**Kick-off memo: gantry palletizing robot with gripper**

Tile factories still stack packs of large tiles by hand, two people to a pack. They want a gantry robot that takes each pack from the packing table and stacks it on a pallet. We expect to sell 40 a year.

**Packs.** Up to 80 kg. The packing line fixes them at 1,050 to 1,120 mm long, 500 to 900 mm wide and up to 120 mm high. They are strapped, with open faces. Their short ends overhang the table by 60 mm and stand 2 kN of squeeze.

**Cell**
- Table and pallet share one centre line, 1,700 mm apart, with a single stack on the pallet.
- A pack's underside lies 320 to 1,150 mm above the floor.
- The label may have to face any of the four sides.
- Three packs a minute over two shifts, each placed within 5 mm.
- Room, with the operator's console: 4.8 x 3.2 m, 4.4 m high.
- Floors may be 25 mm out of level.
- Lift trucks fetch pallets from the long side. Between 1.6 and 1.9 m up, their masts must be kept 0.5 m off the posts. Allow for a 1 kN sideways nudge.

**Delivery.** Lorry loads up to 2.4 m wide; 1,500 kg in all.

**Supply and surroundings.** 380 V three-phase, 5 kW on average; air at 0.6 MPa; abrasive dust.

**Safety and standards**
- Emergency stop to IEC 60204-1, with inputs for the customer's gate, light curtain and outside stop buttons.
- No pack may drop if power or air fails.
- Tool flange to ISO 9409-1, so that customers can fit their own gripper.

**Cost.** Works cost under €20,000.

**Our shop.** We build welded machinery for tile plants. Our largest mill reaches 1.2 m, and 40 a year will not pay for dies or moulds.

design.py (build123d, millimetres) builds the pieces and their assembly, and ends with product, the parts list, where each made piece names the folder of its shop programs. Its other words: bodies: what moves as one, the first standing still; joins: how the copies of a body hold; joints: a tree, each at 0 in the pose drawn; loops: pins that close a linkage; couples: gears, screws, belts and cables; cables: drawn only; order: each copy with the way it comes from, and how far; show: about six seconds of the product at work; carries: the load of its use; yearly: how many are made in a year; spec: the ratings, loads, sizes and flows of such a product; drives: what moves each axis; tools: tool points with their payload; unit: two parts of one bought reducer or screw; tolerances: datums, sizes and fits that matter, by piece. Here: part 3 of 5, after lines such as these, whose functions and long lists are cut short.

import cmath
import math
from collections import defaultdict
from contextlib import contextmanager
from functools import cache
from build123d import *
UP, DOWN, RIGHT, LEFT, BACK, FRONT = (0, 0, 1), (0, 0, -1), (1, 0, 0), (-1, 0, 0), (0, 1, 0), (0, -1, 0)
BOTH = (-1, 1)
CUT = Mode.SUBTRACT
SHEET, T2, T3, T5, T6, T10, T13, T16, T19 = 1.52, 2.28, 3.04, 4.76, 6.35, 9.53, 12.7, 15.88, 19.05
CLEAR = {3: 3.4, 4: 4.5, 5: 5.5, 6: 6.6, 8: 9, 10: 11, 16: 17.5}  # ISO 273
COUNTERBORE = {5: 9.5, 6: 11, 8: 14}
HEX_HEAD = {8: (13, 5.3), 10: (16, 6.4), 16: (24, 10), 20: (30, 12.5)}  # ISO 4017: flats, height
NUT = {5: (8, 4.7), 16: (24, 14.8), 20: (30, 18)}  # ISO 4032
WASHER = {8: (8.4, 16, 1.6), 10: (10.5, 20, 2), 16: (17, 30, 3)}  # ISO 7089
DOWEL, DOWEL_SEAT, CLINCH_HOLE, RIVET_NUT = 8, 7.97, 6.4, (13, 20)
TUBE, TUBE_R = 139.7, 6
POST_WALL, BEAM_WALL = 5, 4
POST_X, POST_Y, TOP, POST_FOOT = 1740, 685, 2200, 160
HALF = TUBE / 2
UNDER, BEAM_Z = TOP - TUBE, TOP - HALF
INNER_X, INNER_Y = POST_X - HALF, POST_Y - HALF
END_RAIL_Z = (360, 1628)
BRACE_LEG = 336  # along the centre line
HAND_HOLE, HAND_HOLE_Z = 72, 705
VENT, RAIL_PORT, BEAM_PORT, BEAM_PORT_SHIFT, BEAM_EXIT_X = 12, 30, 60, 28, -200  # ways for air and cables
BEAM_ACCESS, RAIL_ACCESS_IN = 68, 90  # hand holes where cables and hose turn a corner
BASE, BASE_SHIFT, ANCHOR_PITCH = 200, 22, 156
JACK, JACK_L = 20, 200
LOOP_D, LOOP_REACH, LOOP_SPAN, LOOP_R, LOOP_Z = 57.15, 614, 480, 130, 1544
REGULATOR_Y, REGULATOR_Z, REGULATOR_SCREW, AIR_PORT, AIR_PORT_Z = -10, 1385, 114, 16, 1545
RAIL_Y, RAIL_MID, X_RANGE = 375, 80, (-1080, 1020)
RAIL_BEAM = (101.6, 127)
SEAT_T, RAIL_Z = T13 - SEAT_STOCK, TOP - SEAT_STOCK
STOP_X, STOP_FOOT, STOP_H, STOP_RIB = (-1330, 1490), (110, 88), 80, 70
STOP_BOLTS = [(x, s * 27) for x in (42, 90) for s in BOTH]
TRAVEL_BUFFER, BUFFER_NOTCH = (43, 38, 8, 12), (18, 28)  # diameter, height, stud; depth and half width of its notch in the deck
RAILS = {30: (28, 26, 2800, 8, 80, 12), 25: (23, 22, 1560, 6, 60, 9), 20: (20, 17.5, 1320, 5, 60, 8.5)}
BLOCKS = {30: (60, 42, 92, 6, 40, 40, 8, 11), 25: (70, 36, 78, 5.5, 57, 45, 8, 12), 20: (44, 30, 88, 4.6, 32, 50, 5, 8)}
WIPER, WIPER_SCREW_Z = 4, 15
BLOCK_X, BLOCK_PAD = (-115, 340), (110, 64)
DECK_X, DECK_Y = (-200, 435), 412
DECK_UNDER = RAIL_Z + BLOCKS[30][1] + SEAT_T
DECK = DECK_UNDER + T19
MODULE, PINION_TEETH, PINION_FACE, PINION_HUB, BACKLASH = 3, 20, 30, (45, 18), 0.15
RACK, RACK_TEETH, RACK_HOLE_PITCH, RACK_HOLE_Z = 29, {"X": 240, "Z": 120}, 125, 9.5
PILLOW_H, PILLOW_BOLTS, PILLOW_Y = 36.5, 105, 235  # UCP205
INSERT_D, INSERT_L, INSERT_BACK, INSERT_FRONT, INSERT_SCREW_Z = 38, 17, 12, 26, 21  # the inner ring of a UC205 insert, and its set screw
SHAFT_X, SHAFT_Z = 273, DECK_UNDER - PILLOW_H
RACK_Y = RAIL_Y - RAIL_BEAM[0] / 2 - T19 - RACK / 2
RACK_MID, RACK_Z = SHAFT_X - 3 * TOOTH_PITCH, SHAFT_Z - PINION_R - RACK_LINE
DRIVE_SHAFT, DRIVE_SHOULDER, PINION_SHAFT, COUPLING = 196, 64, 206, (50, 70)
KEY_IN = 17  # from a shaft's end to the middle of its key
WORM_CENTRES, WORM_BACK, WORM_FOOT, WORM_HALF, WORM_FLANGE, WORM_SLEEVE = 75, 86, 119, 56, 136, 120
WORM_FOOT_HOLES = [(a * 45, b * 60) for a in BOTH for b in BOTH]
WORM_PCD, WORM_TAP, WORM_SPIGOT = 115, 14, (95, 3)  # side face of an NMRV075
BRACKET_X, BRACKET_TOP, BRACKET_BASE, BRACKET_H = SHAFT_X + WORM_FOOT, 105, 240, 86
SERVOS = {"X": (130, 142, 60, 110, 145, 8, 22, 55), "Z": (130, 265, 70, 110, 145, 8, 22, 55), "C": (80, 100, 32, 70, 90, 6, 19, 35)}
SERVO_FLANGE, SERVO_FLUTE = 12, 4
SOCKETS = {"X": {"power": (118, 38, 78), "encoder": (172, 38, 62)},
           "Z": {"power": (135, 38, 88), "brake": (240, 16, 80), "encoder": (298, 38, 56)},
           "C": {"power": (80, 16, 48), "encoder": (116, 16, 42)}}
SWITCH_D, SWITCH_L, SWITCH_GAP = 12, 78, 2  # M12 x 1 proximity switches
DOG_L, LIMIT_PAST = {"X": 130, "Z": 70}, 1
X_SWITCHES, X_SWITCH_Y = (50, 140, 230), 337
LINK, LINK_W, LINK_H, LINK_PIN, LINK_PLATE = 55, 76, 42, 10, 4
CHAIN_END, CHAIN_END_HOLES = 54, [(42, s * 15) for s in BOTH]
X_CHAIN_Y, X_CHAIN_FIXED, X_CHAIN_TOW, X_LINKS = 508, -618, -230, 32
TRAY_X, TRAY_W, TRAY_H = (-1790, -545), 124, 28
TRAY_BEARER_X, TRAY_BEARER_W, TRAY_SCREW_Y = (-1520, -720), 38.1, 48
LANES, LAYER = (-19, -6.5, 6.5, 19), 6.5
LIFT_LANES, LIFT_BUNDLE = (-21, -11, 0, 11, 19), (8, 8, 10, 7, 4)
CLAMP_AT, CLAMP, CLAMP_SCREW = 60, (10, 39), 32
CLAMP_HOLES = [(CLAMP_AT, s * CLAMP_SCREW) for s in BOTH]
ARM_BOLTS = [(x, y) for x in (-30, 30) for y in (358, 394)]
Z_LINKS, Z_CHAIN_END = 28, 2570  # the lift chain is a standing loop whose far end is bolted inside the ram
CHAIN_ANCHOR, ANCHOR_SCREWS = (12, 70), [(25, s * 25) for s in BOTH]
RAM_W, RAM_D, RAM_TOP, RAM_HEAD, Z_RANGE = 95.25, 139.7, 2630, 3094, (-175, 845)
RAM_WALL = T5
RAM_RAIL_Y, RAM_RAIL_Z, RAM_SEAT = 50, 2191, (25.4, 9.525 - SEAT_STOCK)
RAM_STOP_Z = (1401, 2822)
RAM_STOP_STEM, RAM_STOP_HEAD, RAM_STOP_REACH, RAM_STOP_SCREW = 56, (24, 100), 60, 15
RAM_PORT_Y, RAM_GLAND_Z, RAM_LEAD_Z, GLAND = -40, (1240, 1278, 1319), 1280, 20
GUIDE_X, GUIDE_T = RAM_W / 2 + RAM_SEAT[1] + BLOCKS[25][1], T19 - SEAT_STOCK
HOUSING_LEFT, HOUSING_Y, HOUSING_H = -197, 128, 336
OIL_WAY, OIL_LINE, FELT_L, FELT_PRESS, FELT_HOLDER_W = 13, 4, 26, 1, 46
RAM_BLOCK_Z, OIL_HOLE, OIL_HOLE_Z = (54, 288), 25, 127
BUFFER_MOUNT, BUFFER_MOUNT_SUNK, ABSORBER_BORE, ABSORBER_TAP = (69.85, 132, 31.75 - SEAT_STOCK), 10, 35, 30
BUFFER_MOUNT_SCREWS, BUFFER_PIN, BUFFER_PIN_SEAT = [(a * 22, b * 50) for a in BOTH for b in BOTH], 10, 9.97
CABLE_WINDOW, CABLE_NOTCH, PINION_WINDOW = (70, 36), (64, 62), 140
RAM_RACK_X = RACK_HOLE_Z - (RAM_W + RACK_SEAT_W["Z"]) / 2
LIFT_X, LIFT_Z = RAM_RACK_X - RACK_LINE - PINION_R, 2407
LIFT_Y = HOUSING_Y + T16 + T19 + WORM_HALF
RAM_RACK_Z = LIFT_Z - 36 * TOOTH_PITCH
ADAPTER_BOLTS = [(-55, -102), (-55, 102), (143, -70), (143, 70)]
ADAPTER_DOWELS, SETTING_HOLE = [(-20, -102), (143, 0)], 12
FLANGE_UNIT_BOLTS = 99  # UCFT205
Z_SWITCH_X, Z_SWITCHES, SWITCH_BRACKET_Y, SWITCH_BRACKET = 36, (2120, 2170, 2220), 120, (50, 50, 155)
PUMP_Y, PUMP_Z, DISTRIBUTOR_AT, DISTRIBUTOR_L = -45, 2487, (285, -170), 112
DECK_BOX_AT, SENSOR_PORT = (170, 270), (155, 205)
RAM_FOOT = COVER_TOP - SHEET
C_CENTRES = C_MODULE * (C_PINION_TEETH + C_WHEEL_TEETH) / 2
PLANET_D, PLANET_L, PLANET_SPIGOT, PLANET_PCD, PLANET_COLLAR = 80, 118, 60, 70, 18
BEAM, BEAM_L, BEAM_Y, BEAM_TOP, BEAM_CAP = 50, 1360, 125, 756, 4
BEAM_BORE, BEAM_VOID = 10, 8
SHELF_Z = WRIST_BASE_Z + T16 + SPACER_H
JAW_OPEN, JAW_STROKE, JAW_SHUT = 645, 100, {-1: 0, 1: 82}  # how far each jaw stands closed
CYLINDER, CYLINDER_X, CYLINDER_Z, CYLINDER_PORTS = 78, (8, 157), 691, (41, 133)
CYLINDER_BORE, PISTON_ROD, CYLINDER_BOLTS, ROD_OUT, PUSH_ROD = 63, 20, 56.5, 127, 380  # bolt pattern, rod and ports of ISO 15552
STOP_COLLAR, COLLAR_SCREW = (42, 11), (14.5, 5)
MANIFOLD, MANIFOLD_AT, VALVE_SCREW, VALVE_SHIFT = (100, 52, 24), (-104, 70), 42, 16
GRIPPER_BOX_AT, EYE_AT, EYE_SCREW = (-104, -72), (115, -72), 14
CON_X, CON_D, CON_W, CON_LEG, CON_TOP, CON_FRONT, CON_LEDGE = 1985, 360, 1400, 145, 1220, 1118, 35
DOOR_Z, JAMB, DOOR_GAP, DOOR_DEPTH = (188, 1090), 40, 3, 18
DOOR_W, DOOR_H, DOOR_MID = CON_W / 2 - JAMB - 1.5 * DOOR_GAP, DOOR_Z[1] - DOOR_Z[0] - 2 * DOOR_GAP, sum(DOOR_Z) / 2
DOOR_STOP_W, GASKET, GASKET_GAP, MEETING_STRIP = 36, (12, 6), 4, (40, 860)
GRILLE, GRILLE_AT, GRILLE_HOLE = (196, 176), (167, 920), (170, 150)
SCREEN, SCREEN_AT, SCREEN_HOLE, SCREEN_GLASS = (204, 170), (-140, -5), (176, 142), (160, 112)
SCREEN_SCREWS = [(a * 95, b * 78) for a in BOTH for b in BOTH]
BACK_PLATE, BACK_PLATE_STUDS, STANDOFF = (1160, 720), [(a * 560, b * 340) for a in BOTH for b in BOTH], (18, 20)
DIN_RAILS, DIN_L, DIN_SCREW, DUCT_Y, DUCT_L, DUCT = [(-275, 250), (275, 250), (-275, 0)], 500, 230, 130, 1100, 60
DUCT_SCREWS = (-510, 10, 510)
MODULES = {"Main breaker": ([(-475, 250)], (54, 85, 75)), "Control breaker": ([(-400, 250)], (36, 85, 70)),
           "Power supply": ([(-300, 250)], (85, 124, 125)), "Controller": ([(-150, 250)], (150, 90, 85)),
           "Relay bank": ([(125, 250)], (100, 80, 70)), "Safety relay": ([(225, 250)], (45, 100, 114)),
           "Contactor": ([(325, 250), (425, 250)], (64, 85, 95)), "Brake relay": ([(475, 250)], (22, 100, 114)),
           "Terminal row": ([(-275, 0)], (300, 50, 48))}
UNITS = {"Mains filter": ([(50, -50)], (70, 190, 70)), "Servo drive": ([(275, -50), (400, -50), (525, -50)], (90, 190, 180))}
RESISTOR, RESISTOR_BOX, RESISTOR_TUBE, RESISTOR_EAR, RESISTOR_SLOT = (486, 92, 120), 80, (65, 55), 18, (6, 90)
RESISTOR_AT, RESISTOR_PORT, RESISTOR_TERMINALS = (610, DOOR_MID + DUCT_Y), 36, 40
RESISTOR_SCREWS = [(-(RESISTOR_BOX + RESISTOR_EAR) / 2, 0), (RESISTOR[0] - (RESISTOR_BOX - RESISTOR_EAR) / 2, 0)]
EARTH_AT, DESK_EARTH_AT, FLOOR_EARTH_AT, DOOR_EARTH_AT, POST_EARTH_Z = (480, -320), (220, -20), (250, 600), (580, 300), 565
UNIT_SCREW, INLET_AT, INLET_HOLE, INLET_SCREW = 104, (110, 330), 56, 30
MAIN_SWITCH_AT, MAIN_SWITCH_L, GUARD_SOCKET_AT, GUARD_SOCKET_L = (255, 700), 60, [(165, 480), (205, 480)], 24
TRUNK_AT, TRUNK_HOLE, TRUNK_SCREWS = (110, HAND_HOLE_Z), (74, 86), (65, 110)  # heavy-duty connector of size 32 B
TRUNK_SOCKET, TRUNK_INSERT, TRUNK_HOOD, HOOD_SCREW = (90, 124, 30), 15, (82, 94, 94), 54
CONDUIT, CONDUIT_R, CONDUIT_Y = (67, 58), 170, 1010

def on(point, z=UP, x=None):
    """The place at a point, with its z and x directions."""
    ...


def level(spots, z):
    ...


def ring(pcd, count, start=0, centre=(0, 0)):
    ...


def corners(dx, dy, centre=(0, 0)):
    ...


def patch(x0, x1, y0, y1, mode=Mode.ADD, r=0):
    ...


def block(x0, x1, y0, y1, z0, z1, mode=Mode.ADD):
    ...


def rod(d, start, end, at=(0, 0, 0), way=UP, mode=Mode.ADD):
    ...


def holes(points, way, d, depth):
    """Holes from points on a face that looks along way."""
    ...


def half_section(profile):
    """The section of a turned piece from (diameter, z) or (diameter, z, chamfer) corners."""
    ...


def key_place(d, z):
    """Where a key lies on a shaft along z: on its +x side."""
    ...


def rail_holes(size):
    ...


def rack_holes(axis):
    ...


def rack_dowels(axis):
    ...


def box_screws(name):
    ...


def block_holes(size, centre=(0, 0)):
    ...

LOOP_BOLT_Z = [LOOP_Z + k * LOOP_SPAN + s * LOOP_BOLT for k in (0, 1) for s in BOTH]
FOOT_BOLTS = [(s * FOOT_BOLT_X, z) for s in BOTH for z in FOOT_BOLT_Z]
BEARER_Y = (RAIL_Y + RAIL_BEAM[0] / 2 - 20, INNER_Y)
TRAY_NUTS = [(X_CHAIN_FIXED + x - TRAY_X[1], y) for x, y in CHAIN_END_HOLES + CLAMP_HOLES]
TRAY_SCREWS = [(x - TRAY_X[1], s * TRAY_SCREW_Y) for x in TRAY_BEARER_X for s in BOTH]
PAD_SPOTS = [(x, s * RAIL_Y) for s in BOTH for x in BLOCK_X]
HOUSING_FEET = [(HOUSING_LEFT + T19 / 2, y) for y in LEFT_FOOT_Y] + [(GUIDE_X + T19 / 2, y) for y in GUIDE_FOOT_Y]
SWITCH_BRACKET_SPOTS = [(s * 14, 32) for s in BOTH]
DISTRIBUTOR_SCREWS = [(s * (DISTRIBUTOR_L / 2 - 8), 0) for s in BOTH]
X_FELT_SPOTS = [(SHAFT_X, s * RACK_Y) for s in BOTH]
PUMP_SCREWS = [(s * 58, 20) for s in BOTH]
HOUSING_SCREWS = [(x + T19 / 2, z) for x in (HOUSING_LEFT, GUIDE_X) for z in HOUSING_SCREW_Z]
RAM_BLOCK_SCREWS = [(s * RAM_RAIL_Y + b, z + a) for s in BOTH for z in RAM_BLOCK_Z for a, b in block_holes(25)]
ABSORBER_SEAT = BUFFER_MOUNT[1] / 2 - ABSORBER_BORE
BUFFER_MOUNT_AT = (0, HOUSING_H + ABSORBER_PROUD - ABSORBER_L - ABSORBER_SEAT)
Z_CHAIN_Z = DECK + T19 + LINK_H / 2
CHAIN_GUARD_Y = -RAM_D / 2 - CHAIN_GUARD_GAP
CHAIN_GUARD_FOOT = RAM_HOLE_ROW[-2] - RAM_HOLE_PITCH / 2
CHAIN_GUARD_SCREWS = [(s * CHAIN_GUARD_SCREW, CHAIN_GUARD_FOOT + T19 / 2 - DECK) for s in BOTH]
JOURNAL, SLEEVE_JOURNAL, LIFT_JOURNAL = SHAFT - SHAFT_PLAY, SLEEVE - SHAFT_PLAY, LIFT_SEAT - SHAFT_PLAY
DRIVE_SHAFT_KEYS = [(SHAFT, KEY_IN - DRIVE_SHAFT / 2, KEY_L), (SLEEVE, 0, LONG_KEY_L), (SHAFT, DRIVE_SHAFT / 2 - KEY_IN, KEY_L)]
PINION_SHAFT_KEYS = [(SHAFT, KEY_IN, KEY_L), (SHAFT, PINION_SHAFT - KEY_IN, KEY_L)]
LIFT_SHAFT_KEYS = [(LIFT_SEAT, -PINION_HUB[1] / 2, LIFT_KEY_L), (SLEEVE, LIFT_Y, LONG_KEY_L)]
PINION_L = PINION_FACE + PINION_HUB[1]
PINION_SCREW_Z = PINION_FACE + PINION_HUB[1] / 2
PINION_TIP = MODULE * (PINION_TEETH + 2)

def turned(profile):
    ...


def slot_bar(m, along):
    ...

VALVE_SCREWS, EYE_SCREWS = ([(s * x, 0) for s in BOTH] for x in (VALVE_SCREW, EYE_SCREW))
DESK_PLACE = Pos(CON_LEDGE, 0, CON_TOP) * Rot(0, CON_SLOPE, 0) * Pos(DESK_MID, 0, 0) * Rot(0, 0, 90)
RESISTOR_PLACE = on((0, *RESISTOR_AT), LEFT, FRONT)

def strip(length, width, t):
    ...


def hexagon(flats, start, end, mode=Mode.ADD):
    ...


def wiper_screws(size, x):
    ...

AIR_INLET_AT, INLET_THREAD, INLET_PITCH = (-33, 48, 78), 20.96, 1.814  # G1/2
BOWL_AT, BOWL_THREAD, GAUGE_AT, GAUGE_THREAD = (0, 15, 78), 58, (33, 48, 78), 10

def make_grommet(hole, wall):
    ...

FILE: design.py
@cache
def make_access_plug():
    with BuildPart() as plug:
        add(make_grommet(BEAM_ACCESS, BEAM_WALL))
        rod(BEAM_ACCESS, BEAM_WALL, BEAM_WALL + 2)
    return plug.part


CONDUIT_SPAN, CONDUIT_END = CON_X + TRUNK_AT[0] - POST_X, CON_W / 2 + TRUNK_SOCKET[2] + TRUNK_HOOD[2] - POST_Y - HALF

@cache
def make_conduit():
    """From the post's back, y = 0, round to the plug; its end fittings snap into both."""
    reach = CONDUIT_Y - POST_Y - HALF
    with BuildPart() as conduit:
        with BuildLine() as path:
            FilletPolyline((0, 0), (0, reach), (CONDUIT_SPAN, reach), (CONDUIT_SPAN, CONDUIT_END), radius=CONDUIT_R)
        with BuildSketch(Plane.XZ):
            Circle(CONDUIT[0] / 2)
            Circle(CONDUIT[1] / 2, mode=CUT)
        sweep(path=path.line)
        with Locations(on((0, 0, 0), BACK), on((CONDUIT_SPAN, CONDUIT_END, 0), BACK)):
            add(turned([(CONDUIT[1], -POST_WALL - 4), (HAND_HOLE - 1, -POST_WALL - 4), (HAND_HOLE + 1.2, -POST_WALL), (HAND_HOLE, -POST_WALL), (HAND_HOLE, 0),
                        (HAND_HOLE + 8, 0), (HAND_HOLE + 8, 12, 2), (CONDUIT[1], 12)]))
    return conduit.part


@cache
def make_trunk_socket():
    w, h, high = TRUNK_SOCKET
    with BuildPart() as socket:
        block(-w / 2, w / 2, -h / 2, h / 2, 0, 5)
        block(-TRUNK_HOOD[0] / 2, TRUNK_HOOD[0] / 2, -TRUNK_HOOD[1] / 2, TRUNK_HOOD[1] / 2, 5, high)
        block(-10, 10, -h / 2, h / 2, 5, high)
        block(1 - TRUNK_HOLE[0] / 2, TRUNK_HOLE[0] / 2 - 1, 1 - TRUNK_HOLE[1] / 2, TRUNK_HOLE[1] / 2 - 1, -TRUNK_INSERT, 0)
        holes(level(corners(*TRUNK_SCREWS), 5), UP, CLEAR[5], 5)
        holes([(0, s * HOOD_SCREW, high) for s in BOTH], UP, 6, 14)
    return socket.part


@cache
def make_trunk_plug():
    w, h, high = TRUNK_HOOD
    with BuildPart() as plug:
        with BuildSketch():
            RectangleRounded(w, h, 6)
        extrude(amount=high)
        block(-10, 10, -TRUNK_SOCKET[1] / 2, TRUNK_SOCKET[1] / 2, 0, 10)
        block(3 - w / 2, w / 2 - 3, 3 - h / 2, h / 2 - 3, TRUNK_INSERT, high - POST_WALL, CUT)
        rod(HAND_HOLE, TRUNK_INSERT, high, mode=CUT)
        holes([(0, s * HOOD_SCREW, 10) for s in BOTH], UP, CLEAR[6], 10)
    return plug.part


@cache
def make_window_grommet():
    w, h = CABLE_WINDOW
    with BuildPart() as grommet:
        for grow, start, length, mode in ((2, -2, 2, Mode.ADD), (0, 0, T16, Mode.ADD), (4, T16, 2, Mode.ADD), (-4, -2, T16 - 3, CUT)):
            with BuildSketch(Plane.XY.offset(start)):
                RectangleRounded(w + grow, h + grow, 10 + grow / 2)
            extrude(amount=length, mode=mode)
        for across, d in zip(LIFT_LANES, LIFT_BUNDLE):
            rod(d, 0, T16 + 2, (-across, 0, 0), mode=CUT)
    return grommet.part


@cache
def make_oil_felt():
    return turned([(0, 0), (OIL_HOLE + 1, 0), (OIL_HOLE + 1, FELT_L), (0, FELT_L)])


@cache
def make_air_inlet():
    """A sleeve valve that shuts and vents, with a plug nipple."""
    return turned([(9, -10), (INLET_THREAD, -10), (INLET_THREAD, 0), (30, 0), (30, 36, 2), (13, 36), (13, 56, 1), (9, 56)])


@cache
def make_beam_cap():
    with BuildPart() as cap:
        with BuildSketch():
            RectangleRounded(BEAM, BEAM, 2)
        extrude(amount=BEAM_CAP)
        rod(BEAM_BORE + 0.08, -10, 0)  # the peg has crush ribs
    return cap.part


PORT_THREAD, PORT_PITCH = 16.66, 1.337  # G3/8


@cache
def make_cylinder_barrel():
    """Its axis is z; z = 0 is the gripper's middle, and the ports face -y."""
    with BuildPart() as barrel:
        with BuildSketch(Plane.XY.offset(CYLINDER_X[0])):
            RectangleRounded(CYLINDER, CYLINDER, 8)
            for s in BOTH:  # grooves for the reed switches
                patch(s * (CYLINDER / 2 - 4), s * CYLINDER / 2, 12, 17, CUT)
        extrude(amount=CYLINDER_X[1] - CYLINDER_X[0])
        rod(CYLINDER_BORE, CYLINDER_X[0] + 14, CYLINDER_X[0] + 34 + JAW_STROKE, mode=CUT)
        rod(PISTON_ROD + 0.1, CYLINDER_X[0] + 14, CYLINDER_X[1], mode=CUT)
        holes(level(corners(CYLINDER_BOLTS, CYLINDER_BOLTS), CYLINDER_X[1]), UP, 8, 18)
        holes([(0, -CYLINDER / 2, z) for z in CYLINDER_PORTS], FRONT, PORT_THREAD, 7)
        holes([(0, -CYLINDER / 2, z) for z in CYLINDER_PORTS], FRONT, 6, 12)
    return barrel.part


ROD_END, JOINT_L = CYLINDER_X[1] + ROD_OUT, 66


@cache
def make_piston():
    """Drawn fully out."""
    start = CYLINDER_X[0] + 14 + JAW_STROKE
    with BuildPart() as piston:
        rod(CYLINDER_BORE - 0.1, start, start + 20)
        rod(PISTON_ROD, start, ROD_END)
        rod(16, ROD_END, ROD_END + 22)
    return piston.part


@cache
def make_floating_joint():
    with BuildPart() as joint:
        rod(36, 0, 36)
        hexagon(24, 36, JOINT_L)
        rod(16, 0, 26, mode=CUT)
        rod(16, 36, JOINT_L, mode=CUT)
    return joint.part


@cache
def make_stop_collar():
    (d, length), (x, seat) = STOP_COLLAR, COLLAR_SCREW
    with BuildPart() as collar:
        revolve(half_section([(PISTON_ROD, 0, 0.5), (d, 0, 0.5), (d, length, 0.5), (PISTON_ROD, length, 0.5)]), Axis.Z)
        block(0, d / 2, -0.8, 0.8, 0, length, CUT)
        for size, start, end in ((5, -d / 2, 0), (CLEAR[5], 0, seat), (COUNTERBORE[5], seat, d / 2)):
            rod(size, start, end, (x, 0, length / 2), BACK, CUT)
    return collar.part


@cache
def make_slot_nut():
    return slot_bar(8, (0,))


@cache
def make_check_valve():
    with BuildPart() as valve:
        revolve(half_section([(0, -6), (PORT_THREAD, -6), (PORT_THREAD, 0), (20, 0), (20, 32, 2), (7, 32), (7, 44), (13, 44), (13, 53, 1), (0, 53)]), Axis.Z)
        rod(14, 0, 20, (0, 0, 20), RIGHT)
    return valve.part


@cache
def make_valve_manifold():
    length, w, h = MANIFOLD
    with BuildPart() as manifold:
        block(-length / 2, length / 2, -w / 2, w / 2, 0, h)
        for s in BOTH:  # two valves, each with both its coils on one socket
            block(-length / 2, length / 2, s * (VALVE_SHIFT - 8), s * (VALVE_SHIFT + 8), h, 2 * h)
        holes(level(VALVE_SCREWS, h), UP, CLEAR[5], h)
    return manifold.part


@cache
def make_load_sensor():
    with BuildPart() as sensor:
        block(-21, 21, -12, 12, 0, 20)
        rod(16, 20, 46)
        holes([(s * EYE_SCREW, 0, 20) for s in BOTH], UP, CLEAR[5], 20)
    return sensor.part


@cache
def make_hinge_half(fixed):
    """A weld-on butt hinge about z; its leaves lie in the door's gap, the fixed one toward +y."""
    s = 1 if fixed else -1
    with BuildPart() as half:
        block(-18, -3.5, s * 0.1, s * DOOR_GAP / 2, -30, 30)
        for z0, z1 in ([(-30, -15.1), (15.1, 30)] if fixed else [(-15, 15)]):
            rod(6, z0, z1)
            block(-4, 0, s * 0.1, s * DOOR_GAP / 2, z0, z1)
        rod(3 if fixed else 3.1, -30, 30, mode=CUT)
    return half.part


@cache
def make_hinge_pin():
    return turned([(0, -30), (3, -30, 0.5), (3, 30), (5, 30), (5, 32), (0, 32)])


CAM_DEPTH = DOOR_DEPTH + GASKET_GAP + T3


@cache
def make_lock_body():
    return turned([(12, -18), (22, -18), (22, 0), (34, 0), (34, 5, 2), (12, 5)])


@cache
def make_lock_wing():
    with BuildPart() as wing:
        rod(11.9, -18.1, 6)
        rod(24, 5.1, 10)
        block(-6, 6, -22, 22, 10, 26)
    return wing.part


@cache
def make_lock_cam():
    with BuildPart() as cam:
        rod(18, -CAM_DEPTH, -18.1)
        with BuildSketch(Plane.YZ.offset(-10)):  # its ramps draw the door onto the gasket
            with Locations((0, -CAM_DEPTH)):
                Polygon((-14, -4), (14, -4), (14, -3), (5, 0), (-5, 0), (-14, -3), align=None)
        extrude(amount=68)
    return cam.part


@cache
def make_grille(depth):
    """A louvred filter that snaps into its cut-out; the deep one holds the fan."""
    w, h = GRILLE_HOLE[0] / 2 - 0.2, GRILLE_HOLE[1] / 2 - 0.2
    with BuildPart() as grille:
        with BuildSketch():
            RectangleRounded(*GRILLE, 5)
        extrude(amount=8)
        block(-w, w, -h, h, -depth, 0)
        block(2 - w, w - 2, 2 - h, h - 2, -depth, -4, CUT)
        for k in range(-5, 6):
            block(12 - w, w - 12, 13 * k - 3.5, 13 * k + 3.5, -4, 8, CUT)
        for s in BOTH:
            block(s * (w - 1), s * (w + 0.8), -15, 15, -SHEET - 4, -SHEET)
        if depth > 30:
            rod(50, -depth, -depth + 35)
            block(-w, w, -4, 4, -depth, -depth + 4)
            with Locations((0, 0, 20 - depth)):
                with PolarLocations(42, 5):
                    Box(46, 30, 2, rotation=(35, 0, 0))
    return grille.part


@cache
def make_touch_screen():
    with BuildPart() as screen:
        with BuildSketch():
            RectangleRounded(*SCREEN, 4)
        extrude(amount=9)
        block(0.5 - SCREEN_HOLE[0] / 2, SCREEN_HOLE[0] / 2 - 0.5, 0.5 - SCREEN_HOLE[1] / 2, SCREEN_HOLE[1] / 2 - 0.5, -34, 0)
        block(-SCREEN_GLASS[0] / 2, SCREEN_GLASS[0] / 2, -SCREEN_GLASS[1] / 2, SCREEN_GLASS[1] / 2, 7, 9, CUT)
        holes(level(SCREEN_SCREWS, 0), DOWN, 4, 7)
    return screen.part


@cache
def make_screen_face():
    return strip(*SCREEN_GLASS, 1)


@cache
def make_button(kind):
    """A 22 mm operator with its contact block; the panel's face is z = 0."""
    heads = {"push": [(30, 14, 1), (23, 14), (23, 20, 1), (0, 20)], "selector": [(30, 22, 1), (0, 22)],
             "stop": [(30, 16), (20, 16), (20, 30), (42, 30), (42, 46, 5), (0, 46)]}
    with BuildPart() as button:
        revolve(half_section([(0, -48), (20, -48), (20, -16), (22, -16), (22, 0), (30, 0)] + heads[kind]), Axis.Z)
        if kind == "selector":
            block(-5, 5, -15, 15, 22, 44)
    return button.part


@cache
def make_mains_inlet():
    with BuildPart() as inlet:
        block(-38, 38, -38, 38, 0, 5)
        rod(INLET_HOLE - 1, -25, 45)
        rod(INLET_HOLE - 8, 12, 45, mode=CUT)
        for x, y in ring(28, 5):
            rod(6, 12, 38, (x, y, 0))
        holes(level(corners(2 * INLET_SCREW, 2 * INLET_SCREW), 5), UP, CLEAR[5], 5)
    return inlet.part


@cache
def make_main_switch():
    with BuildPart() as switch:
        block(-38, 38, -38, 38, 0, 5)
        rod(INLET_HOLE - 1, -MAIN_SWITCH_L, 18)
        block(-7, 7, -26, 26, 18, 42)
        rod(8, -7, 7, (0, 14, 30), RIGHT, CUT)  # for the padlock
        holes(level(corners(2 * INLET_SCREW, 2 * INLET_SCREW), 5), UP, CLEAR[5], 5)
    return switch.part


@cache
def make_guard_socket():
    return turned([(0, -GUARD_SOCKET_L), (20, -GUARD_SOCKET_L), (20, -16), (22, -16), (22, 0), (30, 0), (30, 4, 1), (16, 4), (16, 14), (12, 14), (12, 4), (0, 4)])


@cache
def make_earth_stud(tail):
    with BuildPart() as stud:
        rod(5, -tail, 16)
        rod(11, 0, 3)  # lock washer and ring lugs
        hexagon(NUT[5][0], 3, 3 + NUT[5][1])
    return stud.part


@cache
def make_din_rail():
    """Top-hat rail 35 x 7.5, EN 60715."""
    with BuildPart() as rail:
        with BuildSketch(Plane.YZ):
            patch(-13.5, 13.5, 0, 7.5)
            patch(-17.5, 17.5, 6.5, 7.5)
            patch(-12.5, 12.5, 1, 7.5, CUT)
        extrude(amount=DIN_L / 2, both=True)
        holes([(s * DIN_SCREW, 0, 1) for s in BOTH], UP, CLEAR[5], 1)
    return rail.part


@cache
def make_module(name):
    w, h, depth = MODULES[name][1]
    with BuildPart() as module:
        block(-w / 2, w / 2, -h / 2, h / 2, 7.5, 0.75 * depth)
        block(-w / 2, w / 2, -0.3 * h, 0.3 * h, 0.75 * depth, depth)
        for s in BOTH:  # its clips
            block(-w / 2, w / 2, s * 17.5, s * 20, 4.5, 7.5)
            block(-w / 2, w / 2, s * 16.9, s * 20, 4.5, 6.5)
    return module.part


@cache
def make_unit(name):
    w, h, depth = UNITS[name][1]
    with BuildPart() as unit:
        block(-w / 2, w / 2, -UNIT_SCREW - 8, UNIT_SCREW + 8, 0, 3)
        block(-w / 2, w / 2, -h / 2, h / 2, 3, depth)
        for x in range(10 - w // 2, w // 2 - 5, 10):  # cooling channels
            block(x - 3, x + 3, -h / 2, h / 2, 5, 16, CUT)
        holes([(0, s * UNIT_SCREW, 3) for s in BOTH], UP, CLEAR[5], 3)
    return unit.part


@cache
def make_braking_resistor():
    """A wound tube in a slotted case; its back is on z = 0, y is up, and the origin is the middle of its terminal box."""
    length, w, h = RESISTOR
    start, wall, end = -RESISTOR_BOX / 2, RESISTOR_BOX / 2, length - RESISTOR_BOX / 2
    with BuildPart() as resistor:
        block(start - RESISTOR_EAR, end + RESISTOR_EAR, -w / 2, w / 2, 0, 3)
        block(start, end, -w / 2, w / 2, 0, h)
        for x0, x1 in ((start + SHEET, wall - SHEET), (wall, end - SHEET)):
            block(x0, x1, SHEET - w / 2, w / 2 - SHEET, SHEET, h - SHEET, CUT)
        with Locations(((wall + end) / 2, 0, h / 2)):
            with GridLocations(2 * RESISTOR_SLOT[0], 0, (length - RESISTOR_BOX) // (2 * RESISTOR_SLOT[0]) - 1, 1):
                Box(RESISTOR_SLOT[0], w, RESISTOR_SLOT[1], mode=CUT)
        rod(RESISTOR_TUBE[0], wall, end, (0, 0, h / 2), RIGHT)
        rod(RESISTOR_TUBE[1], wall, end, (0, 0, h / 2), RIGHT, CUT)
        block(start, wall, -15, 15, RESISTOR_TERMINALS, RESISTOR_TERMINALS + 20)
        rod(RESISTOR_PORT, 0, SHEET, mode=CUT)
        holes(level(RESISTOR_SCREWS, 3), UP, CLEAR[5], 3)
    return resistor.part


@cache
def make_wire_duct():
    with BuildPart() as duct:
        block(-DUCT_L / 2, DUCT_L / 2, -DUCT / 2, DUCT / 2, 0, DUCT)
        block(-DUCT_L / 2, DUCT_L / 2, 2 - DUCT / 2, DUCT / 2 - 2, 3, DUCT, CUT)
        with Locations((0, 0, 10 + DUCT / 2)):
            with GridLocations(25, 0, DUCT_L // 25 - 1, 1):
                Box(12, DUCT, DUCT, mode=CUT)
        holes([(x, 0, 3) for x in DUCT_SCREWS], UP, CLEAR[5], 3)
    return duct.part


# ---------------------------------------------------------------- where each copy stands, in the order of assembly

AT, BODIES, JOINS, STANDARD = defaultdict(list), defaultdict(list), [], {}
BENCHES = [[]]
SCREW_NAMES = {"ISO4762": "Cap screw", "ISO4017": "Hex bolt", "ISO7380": "Button screw", "ISO10642": "Sunk screw", "ISO4026": "Set screw", "ROD": "Threaded rod"}
CAP, HEX, BUTTON, SUNK, SET, STUD = SCREW_NAMES


def along(place, way=UP):
    """A direction of a place, in the product's frame."""
    return [round(v, 5) for v in (place * Pos(way)).position - place.position]


def stand(name, body, place):
    AT[name].append(place)
    BODIES[body].append(f"{name}-{len(AT[name])}")
    return BODIES[body][-1]


def step(copies, way, travel=60):
    """way is a direction, a path of several moves, or a word for what is laid in place."""
    how = {"in_place": way} if isinstance(way, str) else {"path": way} if isinstance(way[0], tuple) else {"from": way, "travel": travel}
    BENCHES[-1].append({"put": copies, **how})
    return copies


def fit(name, body, places, way=UP, travel=60, **joins):
    copies = [stand(name, body, place) for place in (places if isinstance(places, list) else [places])]
    JOINS.extend([copy, other, kind] for kind, others in joins.items() for copy in copies for other in others)
    return step(copies, way, travel)


def fit_unit(parts, way=UP, travel=60):
    return step([stand(*part) for part in parts], way, travel)


@contextmanager
def aside(name, way, travel=60):
    """A group that is built on the bench and then put in as one."""
    BENCHES.append([])
    yield
    steps = BENCHES.pop()
    BENCHES[-1].append({"group": name, "steps": steps})
    step(["@" + name], way, travel)


def fit_standard(name, bought, body, places, travel, **joins):
    STANDARD[name] = {"bought": bought}
    return fit(name, body, places, along(places[0]), travel, **joins)


def fasten(standard, m, length, body, place, points, way=UP, washer=False, spare=2):
    seats = [place * on(p, way) for p in points]
    if washer:
        fit_standard(f"Washer M{m}", f"ISO7089 M{m}", body, seats, 5)
        seats = [seat * Pos(0, 0, WASHER[m][2]) for seat in seats]
    return fit_standard(f"{SCREW_NAMES[standard]} M{m}x{length}", f"{standard} M{m}x{length}", body, seats, length + spare)


def nuts(m, body, place, points, way=UP, travel=12):
    return fit_standard(f"Nut M{m}", f"ISO4032 M{m}", body, [place * on(p, way) for p in points], travel)


def dowels(d, length, body, places, seat):
    fit_standard(f"Dowel {d}x{length}", f"ISO2338 {d}x{length}", body, places, length + 5, press=seat)


def clinch(sheet, place, points):
    fit_standard("Clinch nut", "CLINCH M5", "frame", [place * on(p, DOWN) for p in points], 20, press=sheet)


def fit_switches(body, places, seat):
    fit("Proximity switch", body, places, along(places[0]), seat + 2)
    fit_standard("Switch nut", "ISO4035 M12x1", body, [place * Pos(0, 0, seat) for place in places], SWITCH_L - seat + 2)


def fit_block(size, body, place, way, travel):
    name = f"Guide block {size}"
    with aside(f"block {len(AT[name]) + 1} of size {size}", way, travel):
        fit(name, body, place)
        for s in BOTH:
            end = place * Pos(s * (BLOCKS[size][2] + WIPER) / 2, 0, 0)
            fit(f"Wiper {size}", body, end, along(place, (s, 0, 0)))
            fasten(BUTTON, 3, 8, body, end, wiper_screws(size, s * WIPER / 2), (s, 0, 0))


def fit_rail(size, body, place, screw):
    _, h, _, m, _, sunk = RAILS[size]
    fit(f"Guide rail {size}", body, place, along(place))
    fasten(CAP, m, screw, body, place, [(x, 0, h - sunk) for x in rail_holes(size)])


def fit_rack(axis, body, place, seat):
    """It is set true to the rail with a dial gauge, and in phase with its twin, before the dowel holes are reamed."""
    fit(f"{axis} rack", body, place, along(place, FRONT))
    fasten(CAP, 8, 30, body, place, [(x, 9 - RACK / 2, RACK_HOLE_Z) for x in rack_holes(axis)], FRONT)
    dowels(DOWEL, 40, body, [place * on((x, RACK, RACK_HOLE_Z), FRONT) for x in rack_dowels(axis)], seat)


def fit_shaft(name, body, place, seats):
    fit(name, body, place, along(place), 200)
    for d, z, length in seats:
        fit(f"Key {length}", body, place * key_place(d, z), along(place, RIGHT), 12)


def fit_pinion(name, journal, body, place, way, travel):
    fit(name, body, place, way, travel)
    fasten(SET, 8, 10, body, place, [(0, journal / 2 + 10, PINION_SCREW_Z)], BACK)


def fit_reducer(axis, place, motor):
    fit_unit([(f"{axis} reducer case", "carriage", place), (f"{axis} worm wheel", f"{axis} shaft", place * on((0, 0, 0), BACK, UP)),
              (f"{axis} worm", f"{axis} rotor", motor * Pos(0, 0, -WORM_FLANGE))], UP, 250)


def fit_chain_end(name, body, place, screw, clamp=None):
    fit(name, body, place, along(place))
    fasten(BUTTON, 5, screw, body, place, level(CHAIN_END_HOLES, LINK_PLATE - LINK_H / 2))
    if clamp:
        fit(f"{clamp} cable clamp", body, place, along(place))
        fasten(CAP, 5, 45, body, place, level(CLAMP_HOLES, CLAMP[1] - LINK_H / 2))


def fit_servo(axis, body, place):
    pcd, m = SERVOS[axis][4:6]
    fit_unit([(f"{axis} stator", body, place), (f"{axis} rotor", f"{axis} rotor", place)], UP, SERVOS[axis][7] + 5)
    fasten(CAP, m, 25, body, place, level(ring(pcd, 4, 45), SERVO_FLANGE))
    for z, d, reach in SOCKETS[axis].values():
        fit("Large plug" if d > 20 else "Small plug", body, place * on((reach, 0, z), RIGHT), along(place, RIGHT), 12)


HERE = Location()
SIDE = {-1: Rot(0, 0, 180), 1: HERE}
POSTS = {(sx, sy): Pos(sx * POST_X, sy * POST_Y, 0) * SIDE[-sy] for sx in BOTH for sy in BOTH}
X_REDUCER, Z_REDUCER = Pos(SHAFT_X, 0, SHAFT_Z), Pos(LIFT_X, LIFT_Y, LIFT_Z)
C_REDUCER = Pos(C_CENTRES, 0, SHELF_Z + T10)
MOTORS = {"X": X_REDUCER * Pos(WORM_CENTRES, 0, WORM_FLANGE) * Rot(0, 0, -90), "Z": Z_REDUCER * Pos(WORM_CENTRES, 0, WORM_FLANGE),
          "C": C_REDUCER * Pos(0, 0, PLANET_L) * Rot(0, 0, 180)}
CONSOLE = Pos(CON_X, 0, 0)
PANEL, RESISTOR_SEAT = CONSOLE * DESK_PLACE, CONSOLE * RESISTOR_PLACE
BOARD = CONSOLE * on((SHEET + STANDOFF[1] + T2, 0, DOOR_MID), RIGHT, BACK)
REGULATOR = on((INNER_X, REGULATOR_Y - POST_Y, REGULATOR_Z), LEFT, FRONT)
POST_EARTH, DESK_EARTH = on((POST_X + LAYER, INNER_Y, POST_EARTH_Z), FRONT), PANEL * on((*DESK_EARTH_AT, 0), DOWN)
FLOOR_EARTH = {s: CONSOLE * Pos(FLOOR_EARTH_AT[0], s * FLOOR_EARTH_AT[1], CON_LEG + SHEET) for s in BOTH}
DOOR_EARTH = {s: CONSOLE * on((CON_D - SHEET, s * DOOR_EARTH_AT[0], DOOR_EARTH_AT[1]), LEFT) for s in BOTH}
PUMP = on((HOUSING_LEFT, PUMP_Y, PUMP_Z), LEFT, FRONT)
PORT_X, PORT_Y, ENTRY_X = POST_X - BEAM_PORT_SHIFT, POST_Y + BEAM_PORT_SHIFT, CON_X + TRUNK_AT[0]
FELTS = [Pos(x, y, z + PINION_TIP / 2 - FELT_PRESS) for x, y, z in level(X_FELT_SPOTS, SHAFT_Z) + [(LIFT_X, 0, LIFT_Z)]]
RAM_END = on((0, RAM_D / 2 - RAM_WALL - T19 - LINK_H / 2, Z_CHAIN_END), FRONT, DOWN)


def build_frame():
    """MIG welded in a jig, then painted."""
    posts, beams, ends, rack_seats = {}, {}, {}, {}
    handed = {1: HERE, -1: Rot(0, 0, -90)}
    for (sx, sy), at in POSTS.items():
        hand = -sx * sy
        with aside(f"post {len(posts) + 1}", UP):
            post = posts[sx, sy] = fit("Right-hand post" if hand > 0 else "Left-hand post", "frame", at)
            fit("Nut plate", "frame", at * on((0, POST_WALL - HALF, POST_FOOT), BACK, LEFT), DOWN, 300, weld=post)
            fit("Nut plate", "frame", at * on((hand * (HALF - POST_WALL), 0, POST_FOOT), (-hand, 0, 0), (0, -hand, 0)), DOWN, 300, weld=post)
            fit("Jack plate", "frame", at * handed[hand] * Pos(0, 0, POST_FOOT), DOWN, weld=post)
            fasten(HEX, JACK, JACK_L, "frame", at, [(0, 0, T13 + HEX_HEAD[JACK][1])], DOWN)  # sets the height; run right in, the lips reach a pallet on the floor
    for s in BOTH:
        fit("End rail", "frame", [on((s * POST_X, 0, z), UP, BACK) for z in END_RAIL_Z], (s, 0, 0), 200, weld=posts[s, -1] + posts[s, 1])
        beams[s] = fit("Rear beam" if s > 0 else "Front beam", "frame", Pos(0, s * POST_Y, BEAM_Z) * SIDE[-s], weld=posts[-1, s] + posts[1, s])
    for s in BOTH:
        ends[s] = fit("End beam", "frame", on((s * POST_X, 0, BEAM_Z), UP, (0, s, 0)), UP, 200, weld=beams[-1] + beams[1] + posts[s, -1] + posts[s, 1])
    for sx, sy in POSTS:
        middle = (sx * (INNER_X - BRACE_LEG / 2), sy * POST_Y, UNDER - BRACE_LEG / 2)
        fit("Knee brace", "frame", on(middle, FRONT, (1, 0, -sx)), (0, sy, 0), 200, weld=posts[sx, sy] + beams[sy])
    stops = {s: [Pos(x, s * RAIL_Y, TOP) * SIDE[way] for x, way in zip(STOP_X, BOTH)] for s in BOTH}
    for s in BOTH:
        beam = fit("Rail beam", "frame", Pos(0, s * RAIL_Y, UNDER + RAIL_BEAM[1] / 2), UP, 200, weld=ends[-1] + ends[1])
        fit("Rail seat", "frame", Pos(RAIL_MID, s * RAIL_Y, TOP - T13), weld=beam)  # stitch welded
        rack_seats[s] = fit("Rack seat", "frame", on((RACK_MID, s * (RACK_Y + RACK / 2), RACK_Z + RACK_HOLE_Z), (0, s, 0), RIGHT), (0, -s, 0), weld=beam)
        fit("Stop pad", "frame", [at * Pos(0, 0, -T13) for at in stops[s]], weld=beam)
    dogs = [X_SWITCHES[1] + end + s * (LIMIT_PAST + DOG_L["X"] / 2) for end, s in zip(X_RANGE, BOTH)]
    fit("Switch dog", "frame", [Pos(x, X_SWITCH_Y, TOP - T13) for x in dogs], weld=beam)
    fit("Tray bearer", "frame", [on((x, sum(BEARER_Y) / 2, TOP - T13), UP, BACK) for x in TRAY_BEARER_X], weld=beam + beams[1])

    for k, ((sx, sy), at) in enumerate(POSTS.items(), 1):
        hand = -sx * sy
        with aside(f"foot {k}", (sx, sy, 0), 200):
            base = fit("Base plate", "frame", at * Pos(hand * BASE_SHIFT, -BASE_SHIFT, 0) * handed[hand])
            front = fit("Foot front", "frame", at * on((0, -HALF - T10 * (hand < 0), 0), (0, -hand, 0), (hand, 0, 0)), weld=base)
            fit("Foot side", "frame", at * on((hand * HALF, 0, 0), (hand, 0, 0), (0, hand, 0)), (sx, 0, 0), weld=base + front)
        fasten(HEX, 16, 35, "frame", at, [(x, -HALF - T10, z) for x, z in FOOT_BOLTS], FRONT, washer=True)
        fasten(HEX, 16, 35, "frame", at, [(hand * (HALF + T10), y, z) for y, z in FOOT_BOLTS], (hand, 0, 0), washer=True)
        for z in LOOP_BOLT_Z:
            fit("Rivet nut", "frame", at * on((0, -HALF, z), FRONT), (0, sy, 0), 25, crimp=posts[sx, sy] if z < UNDER else beams[sy])
        with aside(f"guard {k}", (0, sy, 0)):
            plates = fit("Loop plate", "frame", [at * on((0, -HALF, z), FRONT, RIGHT) for z in (LOOP_Z, LOOP_Z + LOOP_SPAN)])
            fit("Loop guard", "frame", at * on((0, -HALF - T10, LOOP_Z), LEFT, FRONT), (0, sy, 0), weld=plates)
        fasten(HEX, 10, 35, "frame", at, [(0, -HALF - T10, z) for z in LOOP_BOLT_Z], FRONT, washer=True)

    for s in BOTH:
        fit_rail(30, "frame", Pos(RAIL_MID, s * RAIL_Y, RAIL_Z), 25)
        fit_rack("X", "frame", Pos(RACK_MID, s * RACK_Y, RACK_Z) * SIDE[s], rack_seats[s])
        for x, way in zip(BLOCK_X, (LEFT, RIGHT)):
            fit_block(30, "carriage", Pos(x, s * RAIL_Y, RAIL_Z), way, 1300)
    for k, at in enumerate(stops[-1] + stops[1], 1):
        with aside(f"end stop {k}", UP):
            foot = fit("Stop foot", "frame", at)
            face = fit("Stop face", "frame", at * on((0, 0, T13), RIGHT, BACK), weld=foot)
            fit("Stop rib", "frame", at * on((T13, T10 / 2, T13), FRONT, RIGHT), UP, 100, weld=foot + face)
        fasten(HEX, 10, 25, "frame", at, level(STOP_BOLTS, T13), washer=True)
    tray = Pos(TRAY_X[1], X_CHAIN_Y, TOP)
    with aside("chain tray", UP):
        clinch(fit("Chain tray", "frame", tray), tray, level(TRAY_NUTS, 0))
    fasten(BUTTON, 6, 12, "frame", tray, level(TRAY_SCREWS, T2))
    fit("Beam grommet", "frame", on((BEAM_EXIT_X, INNER_Y + BEAM_WALL, BEAM_Z), FRONT), FRONT, 20, snap=beams[1])
    fit("Port grommet", "frame", Pos(PORT_X, PORT_Y, UNDER), UP, 160, snap=beams[1])
    fit("Access plug", "frame", Pos(PORT_X, PORT_Y, TOP - BEAM_WALL), UP, 20, snap=beams[1])
    for s in BOTH:
        fit("Rail grommet", "frame", on((POST_X, s * (INNER_Y + POST_WALL), END_RAIL_Z[1]), (0, -s, 0)), [(0, -s * RAIL_ACCESS_IN, 0), (0, 0, -TUBE)], snap=posts[1, s])
    fit("Welded earth stud", "frame", POST_EARTH, FRONT, weld=posts[1, 1])
    fit("Post grommet", "frame", on((INNER_X + POST_WALL, REGULATOR_Y - POST_Y, AIR_PORT_Z), LEFT), LEFT, 20, snap=posts[1, -1])
    fit_unit([("Regulator body", "frame", REGULATOR), ("Regulator bowl", "frame", REGULATOR * on(BOWL_AT, FRONT, (-0.3, 0, -1))),
              ("Regulator gauge", "frame", REGULATOR * on(GAUGE_AT, RIGHT))], LEFT)
    fasten(BUTTON, 5, 10, "frame", REGULATOR, [(0, s * REGULATOR_SCREW, 4) for s in BOTH])
    fit("Air inlet", "frame", REGULATOR * on(AIR_INLET_AT, LEFT), BACK, 15)

def build_carriage():
    deck = Pos(0, 0, DECK_UNDER)
    with aside("carriage", UP, 300):
        plate = fit("Carriage plate", "carriage", deck)
        fit("Block pad", "carriage", [deck * Pos(*spot, -SEAT_T) for spot in PAD_SPOTS], DOWN, weld=plate)
        bracket = on((BRACKET_X, 0, SHAFT_Z), RIGHT, BACK)
        fit("Reducer bracket", "carriage", bracket, RIGHT, weld=plate)
        fit_reducer("X", X_REDUCER, MOTORS["X"])
        fasten(HEX, 10, 30, "carriage", bracket, level(WORM_FOOT_HOLES, T10), washer=True)
        with aside("drive shaft", FRONT, 200):
            fit_shaft("Drive shaft", "X shaft", X_REDUCER * on((0, 0, 0), BACK, UP), DRIVE_SHAFT_KEYS)
        for s, name in zip(BOTH, ("front", "rear")):
            out, inward, end = (0, s, 0), (0, -s, 0), RACK_Y + PINION_FACE / 2
            pillow = X_REDUCER * on((0, s * PILLOW_Y, 0), inward, (s, 0, 0))
            coupling = X_REDUCER * on((0, s * DRIVE_SHOULDER, 0), out, UP)
            with aside(f"{name} pinion shaft", [(0, s * 36, 0), (0, 0, -120)]):
                shaft = X_REDUCER * on((0, s * (end - PINION_SHAFT), 0), out, UP)
                fit_unit([("Pillow block", "carriage", pillow), ("Pillow insert", "X shaft", pillow)])
                fit_shaft("Pinion shaft", "X shaft", shaft, PINION_SHAFT_KEYS)
                fasten(SET, 6, 6, "X shaft", pillow, [(0, -JOURNAL / 2 - 6, INSERT_SCREW_Z)], FRONT)
                fit_pinion("Rack pinion", JOURNAL, "X shaft", X_REDUCER * on((0, s * end, 0), inward, UP), out, 60)
                fit("Coupling", "X shaft", coupling, inward)
            fasten(SET, 8, 12, "X shaft", coupling, [(-JOURNAL / 2 - 12, 0, z) for z in (KEY_IN, COUPLING[1] - KEY_IN)], LEFT)
            fasten(CAP, 10, 30, "carriage", pillow, [(k * PILLOW_BOLTS / 2, PILLOW_H - 15, 0) for k in BOTH], FRONT, washer=True)
        fit("Oil felt", "carriage", FELTS[:2], UP, 30, press=plate)

        guide, front = on((GUIDE_X, 0, DECK), RIGHT, BACK), on((0, -HOUSING_Y, DECK), FRONT, RIGHT)
        back = Pos(0, 2 * HOUSING_Y + T16, 0) * front
        with aside("guide plate", UP):
            fit("Guide plate", "carriage", guide)
            mount, t = guide * on((*BUFFER_MOUNT_AT, 0), DOWN, LEFT), BUFFER_MOUNT[2]
            with aside("lift buffers", LEFT):
                seat = fit("Buffer mount", "carriage", mount)
                dowels(BUFFER_PIN, 30, "carriage", [mount * on((0, 0, 18), DOWN)], seat)
                for s in BOTH:  # set with medium threadlocker
                    fit("Lift buffer", "carriage", mount * on((0, s * ABSORBER_SEAT, t / 2), (0, s, 0)), (0, 0, s), 40)
            fasten(CAP, 8, 30, "carriage", mount, level(BUFFER_MOUNT_SCREWS, t - BUFFER_MOUNT_SUNK))
            for s in BOTH:
                for z in RAM_BLOCK_Z:
                    fit_block(25, "carriage", on((GUIDE_X - BLOCKS[25][1], s * RAM_RAIL_Y, DECK + z), RIGHT, UP), LEFT, 60)
            fasten(CAP, 8, 20, "carriage", guide, level(RAM_BLOCK_SCREWS, GUIDE_T - 8.5), spare=12)
        with aside("housing side", UP):
            wall = fit("Housing side", "carriage", on((HOUSING_LEFT, 0, DECK), RIGHT, BACK))
            fit("Felt holder", "carriage", FELTS[2] * Pos(0, 0, (FELT_L - T10) / 2), RIGHT, weld=wall)
        fasten(CAP, 10, 35, "carriage", deck, level(HOUSING_FEET, 0), DOWN)
        with aside("housing front", FRONT, 100):
            wall = fit("Housing front", "carriage", front)
            fit("Window grommet", "carriage", front * Pos(0, Z_CHAIN_Z - DECK, 0), FRONT, 25, snap=wall)
            with aside("chain guard", BACK):
                foot = fit("Chain guard foot", "carriage", Pos(0, 0, CHAIN_GUARD_FOOT))
                fit("Chain guard", "carriage", on((0, CHAIN_GUARD_Y, CHAIN_GUARD_FOOT), FRONT, RIGHT), BACK, weld=foot)
            fasten(CAP, 8, 20, "carriage", front, level(CHAIN_GUARD_SCREWS, T16 - 8.5))
        fasten(CAP, 8, 20, "carriage", front, level(HOUSING_SCREWS, T16 - 8.5))
        fit("Housing back", "carriage", back, BACK)
        fasten(CAP, 8, 20, "carriage", back, level(HOUSING_SCREWS, 8.5), DOWN)
        fit("Chain arm", "carriage", deck * Pos(0, 0, -T6), DOWN)
        fasten(CAP, 6, 25, "carriage", deck, level(ARM_BOLTS, T19))
        for x, way in zip(DECK_X, (LEFT, RIGHT)):
            fit("Travel buffer", "carriage", [deck * on((x - way[0] * BUFFER_NOTCH[0], s * RAIL_Y, T19 / 2), way) for s in BOTH], way, 20)
    fasten(CAP, 8, 40, "carriage", deck, [(*p, T19) for spot in PAD_SPOTS for p in block_holes(30, spot)])


def build_ram():
    with aside("ram", DOWN, 900):
        ram = fit("Ram", "ram", Pos(0, 0, RAM_FOOT))
        fit("Ram flange", "ram", Pos(0, 0, RAM_FOOT - T16), DOWN, weld=ram)
        left, right = ([cheek] for cheek in fit("Ram cheek", "ram", [on((x, 0, RAM_TOP), RIGHT, BACK) for x in (-RAM_W / 2, RAM_W / 2 - T6)], weld=ram))
        fit("Ram back", "ram", on((0, RAM_D / 2, RAM_TOP), FRONT, RIGHT), BACK, weld=ram + left + right)
        seats = [on((RAM_W / 2, s * RAM_RAIL_Y, RAM_RAIL_Z), RIGHT, UP) for s in BOTH]
        fit("Ram rail seat", "ram", seats, RIGHT, weld=ram + right)
        for z, wall in zip(RAM_STOP_Z, (ram, right)):
            fit("Ram stop pad", "ram", on((RAM_W / 2, 0, z), RIGHT, BACK), RIGHT, weld=wall)
        rack_seat = fit("Ram rack seat", "ram", on((RAM_RACK_X - RACK_HOLE_Z, RACK / 2, RAM_RACK_Z), BACK, UP), LEFT, weld=ram)
        dogs = [Z_SWITCHES[1] - end - s * (LIMIT_PAST + DOG_L["Z"] / 2) for end, s in zip(Z_RANGE, BOTH)]
        fit("Ram dog", "ram", [on((Z_SWITCH_X, RAM_D / 2, z), BACK, UP) for z in dogs], BACK, weld=ram)
        for seat in seats:
            fit_rail(25, "ram", seat * Pos(0, 0, RAM_SEAT[1]), 20)
        fit_rack("Z", "ram", on((RAM_RACK_X, 0, RAM_RACK_Z), LEFT, UP), rack_seat)
        with aside("chain anchor", UP, 620):
            fit("Chain anchor", "ram", RAM_END * Pos(0, 0, -LINK_H / 2 - T19))
            fit_chain_end("Chain eye end", "ram", RAM_END, 16, "Ram")
        fasten(CAP, 8, 20, "ram", RAM_END, level(ANCHOR_SCREWS, -LINK_H / 2 - T19 - RAM_WALL), DOWN)
    for z in RAM_STOP_Z:
        stop = Pos(RAM_W / 2, 0, z - T19 / 2)
        fit("Ram stop", "ram", stop, RIGHT)
        fasten(CAP, 10, 65, "ram", stop, [(RAM_STOP_REACH, s * RAM_STOP_SCREW, T19 / 2) for s in BOTH], RIGHT)  # class 12.9
    fit("Hose gland", "ram", [on((-RAM_W / 2, RAM_PORT_Y, z), LEFT) for z in RAM_GLAND_Z], LEFT, 20)
    fit("Ram grommet", "ram", on((RAM_W / 2 - RAM_WALL, RAM_PORT_Y, RAM_LEAD_Z), RIGHT), RIGHT, 20, snap=ram)

    adapter, shaft = Z_REDUCER * on((0, -WORM_HALF, 0), FRONT, RIGHT), on((LIFT_X, 0, LIFT_Z), BACK, UP)
    with aside("lift drive", BACK, 360):
        fit_reducer("Z", Z_REDUCER, MOTORS["Z"])
        fit("Reducer plate", "carriage", adapter, FRONT)
        fasten(CAP, 8, 30, "carriage", adapter, level(ring(WORM_PCD, 4, 45), T19))
        with aside("lift shaft", FRONT, 160):
            fit_shaft("Lift shaft", "Z shaft", shaft, LIFT_SHAFT_KEYS)  # the flange bearing locates it; it floats in the reducer's sleeve
            pinion = on((LIFT_X, PINION_FACE / 2, LIFT_Z), FRONT, UP)
            fit_pinion("Lift pinion", LIFT_JOURNAL, "Z shaft", pinion, FRONT, 220)
            fit("Pinion spacer", "Z shaft", pinion * Pos(0, 0, PINION_L), FRONT, 170)
    fasten(CAP, 10, 35, "carriage", adapter, level(ADAPTER_BOLTS, 0), DOWN, washer=True)
    dowels(DOWEL, 30, "carriage", [adapter * on((x, y, T19 + 14), DOWN) for x, y in ADAPTER_DOWELS], ["Housing back-1"])
    fit_unit([("Flange bearing", "carriage", LIFT_BEARING * Rot(0, 0, 90)), ("Flange insert", "Z shaft", LIFT_BEARING)], FRONT)
    fasten(CAP, 10, 30, "carriage", LIFT_BEARING, [(0, s * FLANGE_UNIT_BOLTS / 2, 13 - INSERT_L) for s in BOTH], washer=True)
    end = LIFT_BEARING * Pos(0, 0, INSERT_FRONT)
    fit("Shaft end washer", "Z shaft", end, FRONT)
    fasten(CAP, 10, 20, "Z shaft", end, [(0, 0, 4)])
    fasten(SET, 6, 6, "Z shaft", LIFT_BEARING, [(0, -JOURNAL / 2 - 6, INSERT_SCREW_Z)], FRONT)
    fit("Oil felt", "carriage", FELTS[2], UP, 200, press=["Felt holder-1"])
    for axis in "XZ":
        fit_servo(axis, "carriage", MOTORS[axis])

    bracket = Pos(Z_SWITCH_X, SWITCH_BRACKET_Y, DECK_UNDER)
    with aside("lift switches", DOWN, 300):
        fit("Switch bracket", "carriage", bracket)
        fit_switches("carriage", [on((Z_SWITCH_X, Z_SWITCH_FACE, z), BACK) for z in Z_SWITCHES], SWITCH_BRACKET_Y + T5 - Z_SWITCH_FACE)
    fasten(CAP, 6, 16, "carriage", bracket, level(SWITCH_BRACKET_SPOTS, -T5), DOWN)
    fit_switches("carriage", [Pos(x, X_SWITCH_Y, X_SWITCH_FACE) for x in X_SWITCHES], DECK - X_SWITCH_FACE)
    fit_unit([("Pump head", "carriage", PUMP), ("Pump tank", "carriage", PUMP)], LEFT)
    fasten(CAP, 6, 16, "carriage", PUMP, level(PUMP_SCREWS, 3))
    fit("Pump cap", "carriage", PUMP * on((25, 2, 105), BACK))
    fit("Oil distributor", "carriage", Pos(*DISTRIBUTOR_AT, DECK))
    fasten(CAP, 5, 30, "carriage", Pos(*DISTRIBUTOR_AT, DECK), level(DISTRIBUTOR_SCREWS, 22))
    fit("Junction box", "carriage", Pos(*DECK_BOX_AT, DECK))
    fasten(CAP, 5, 30, "carriage", Pos(*DECK_BOX_AT, DECK), level(box_screws("Junction box"), 20))
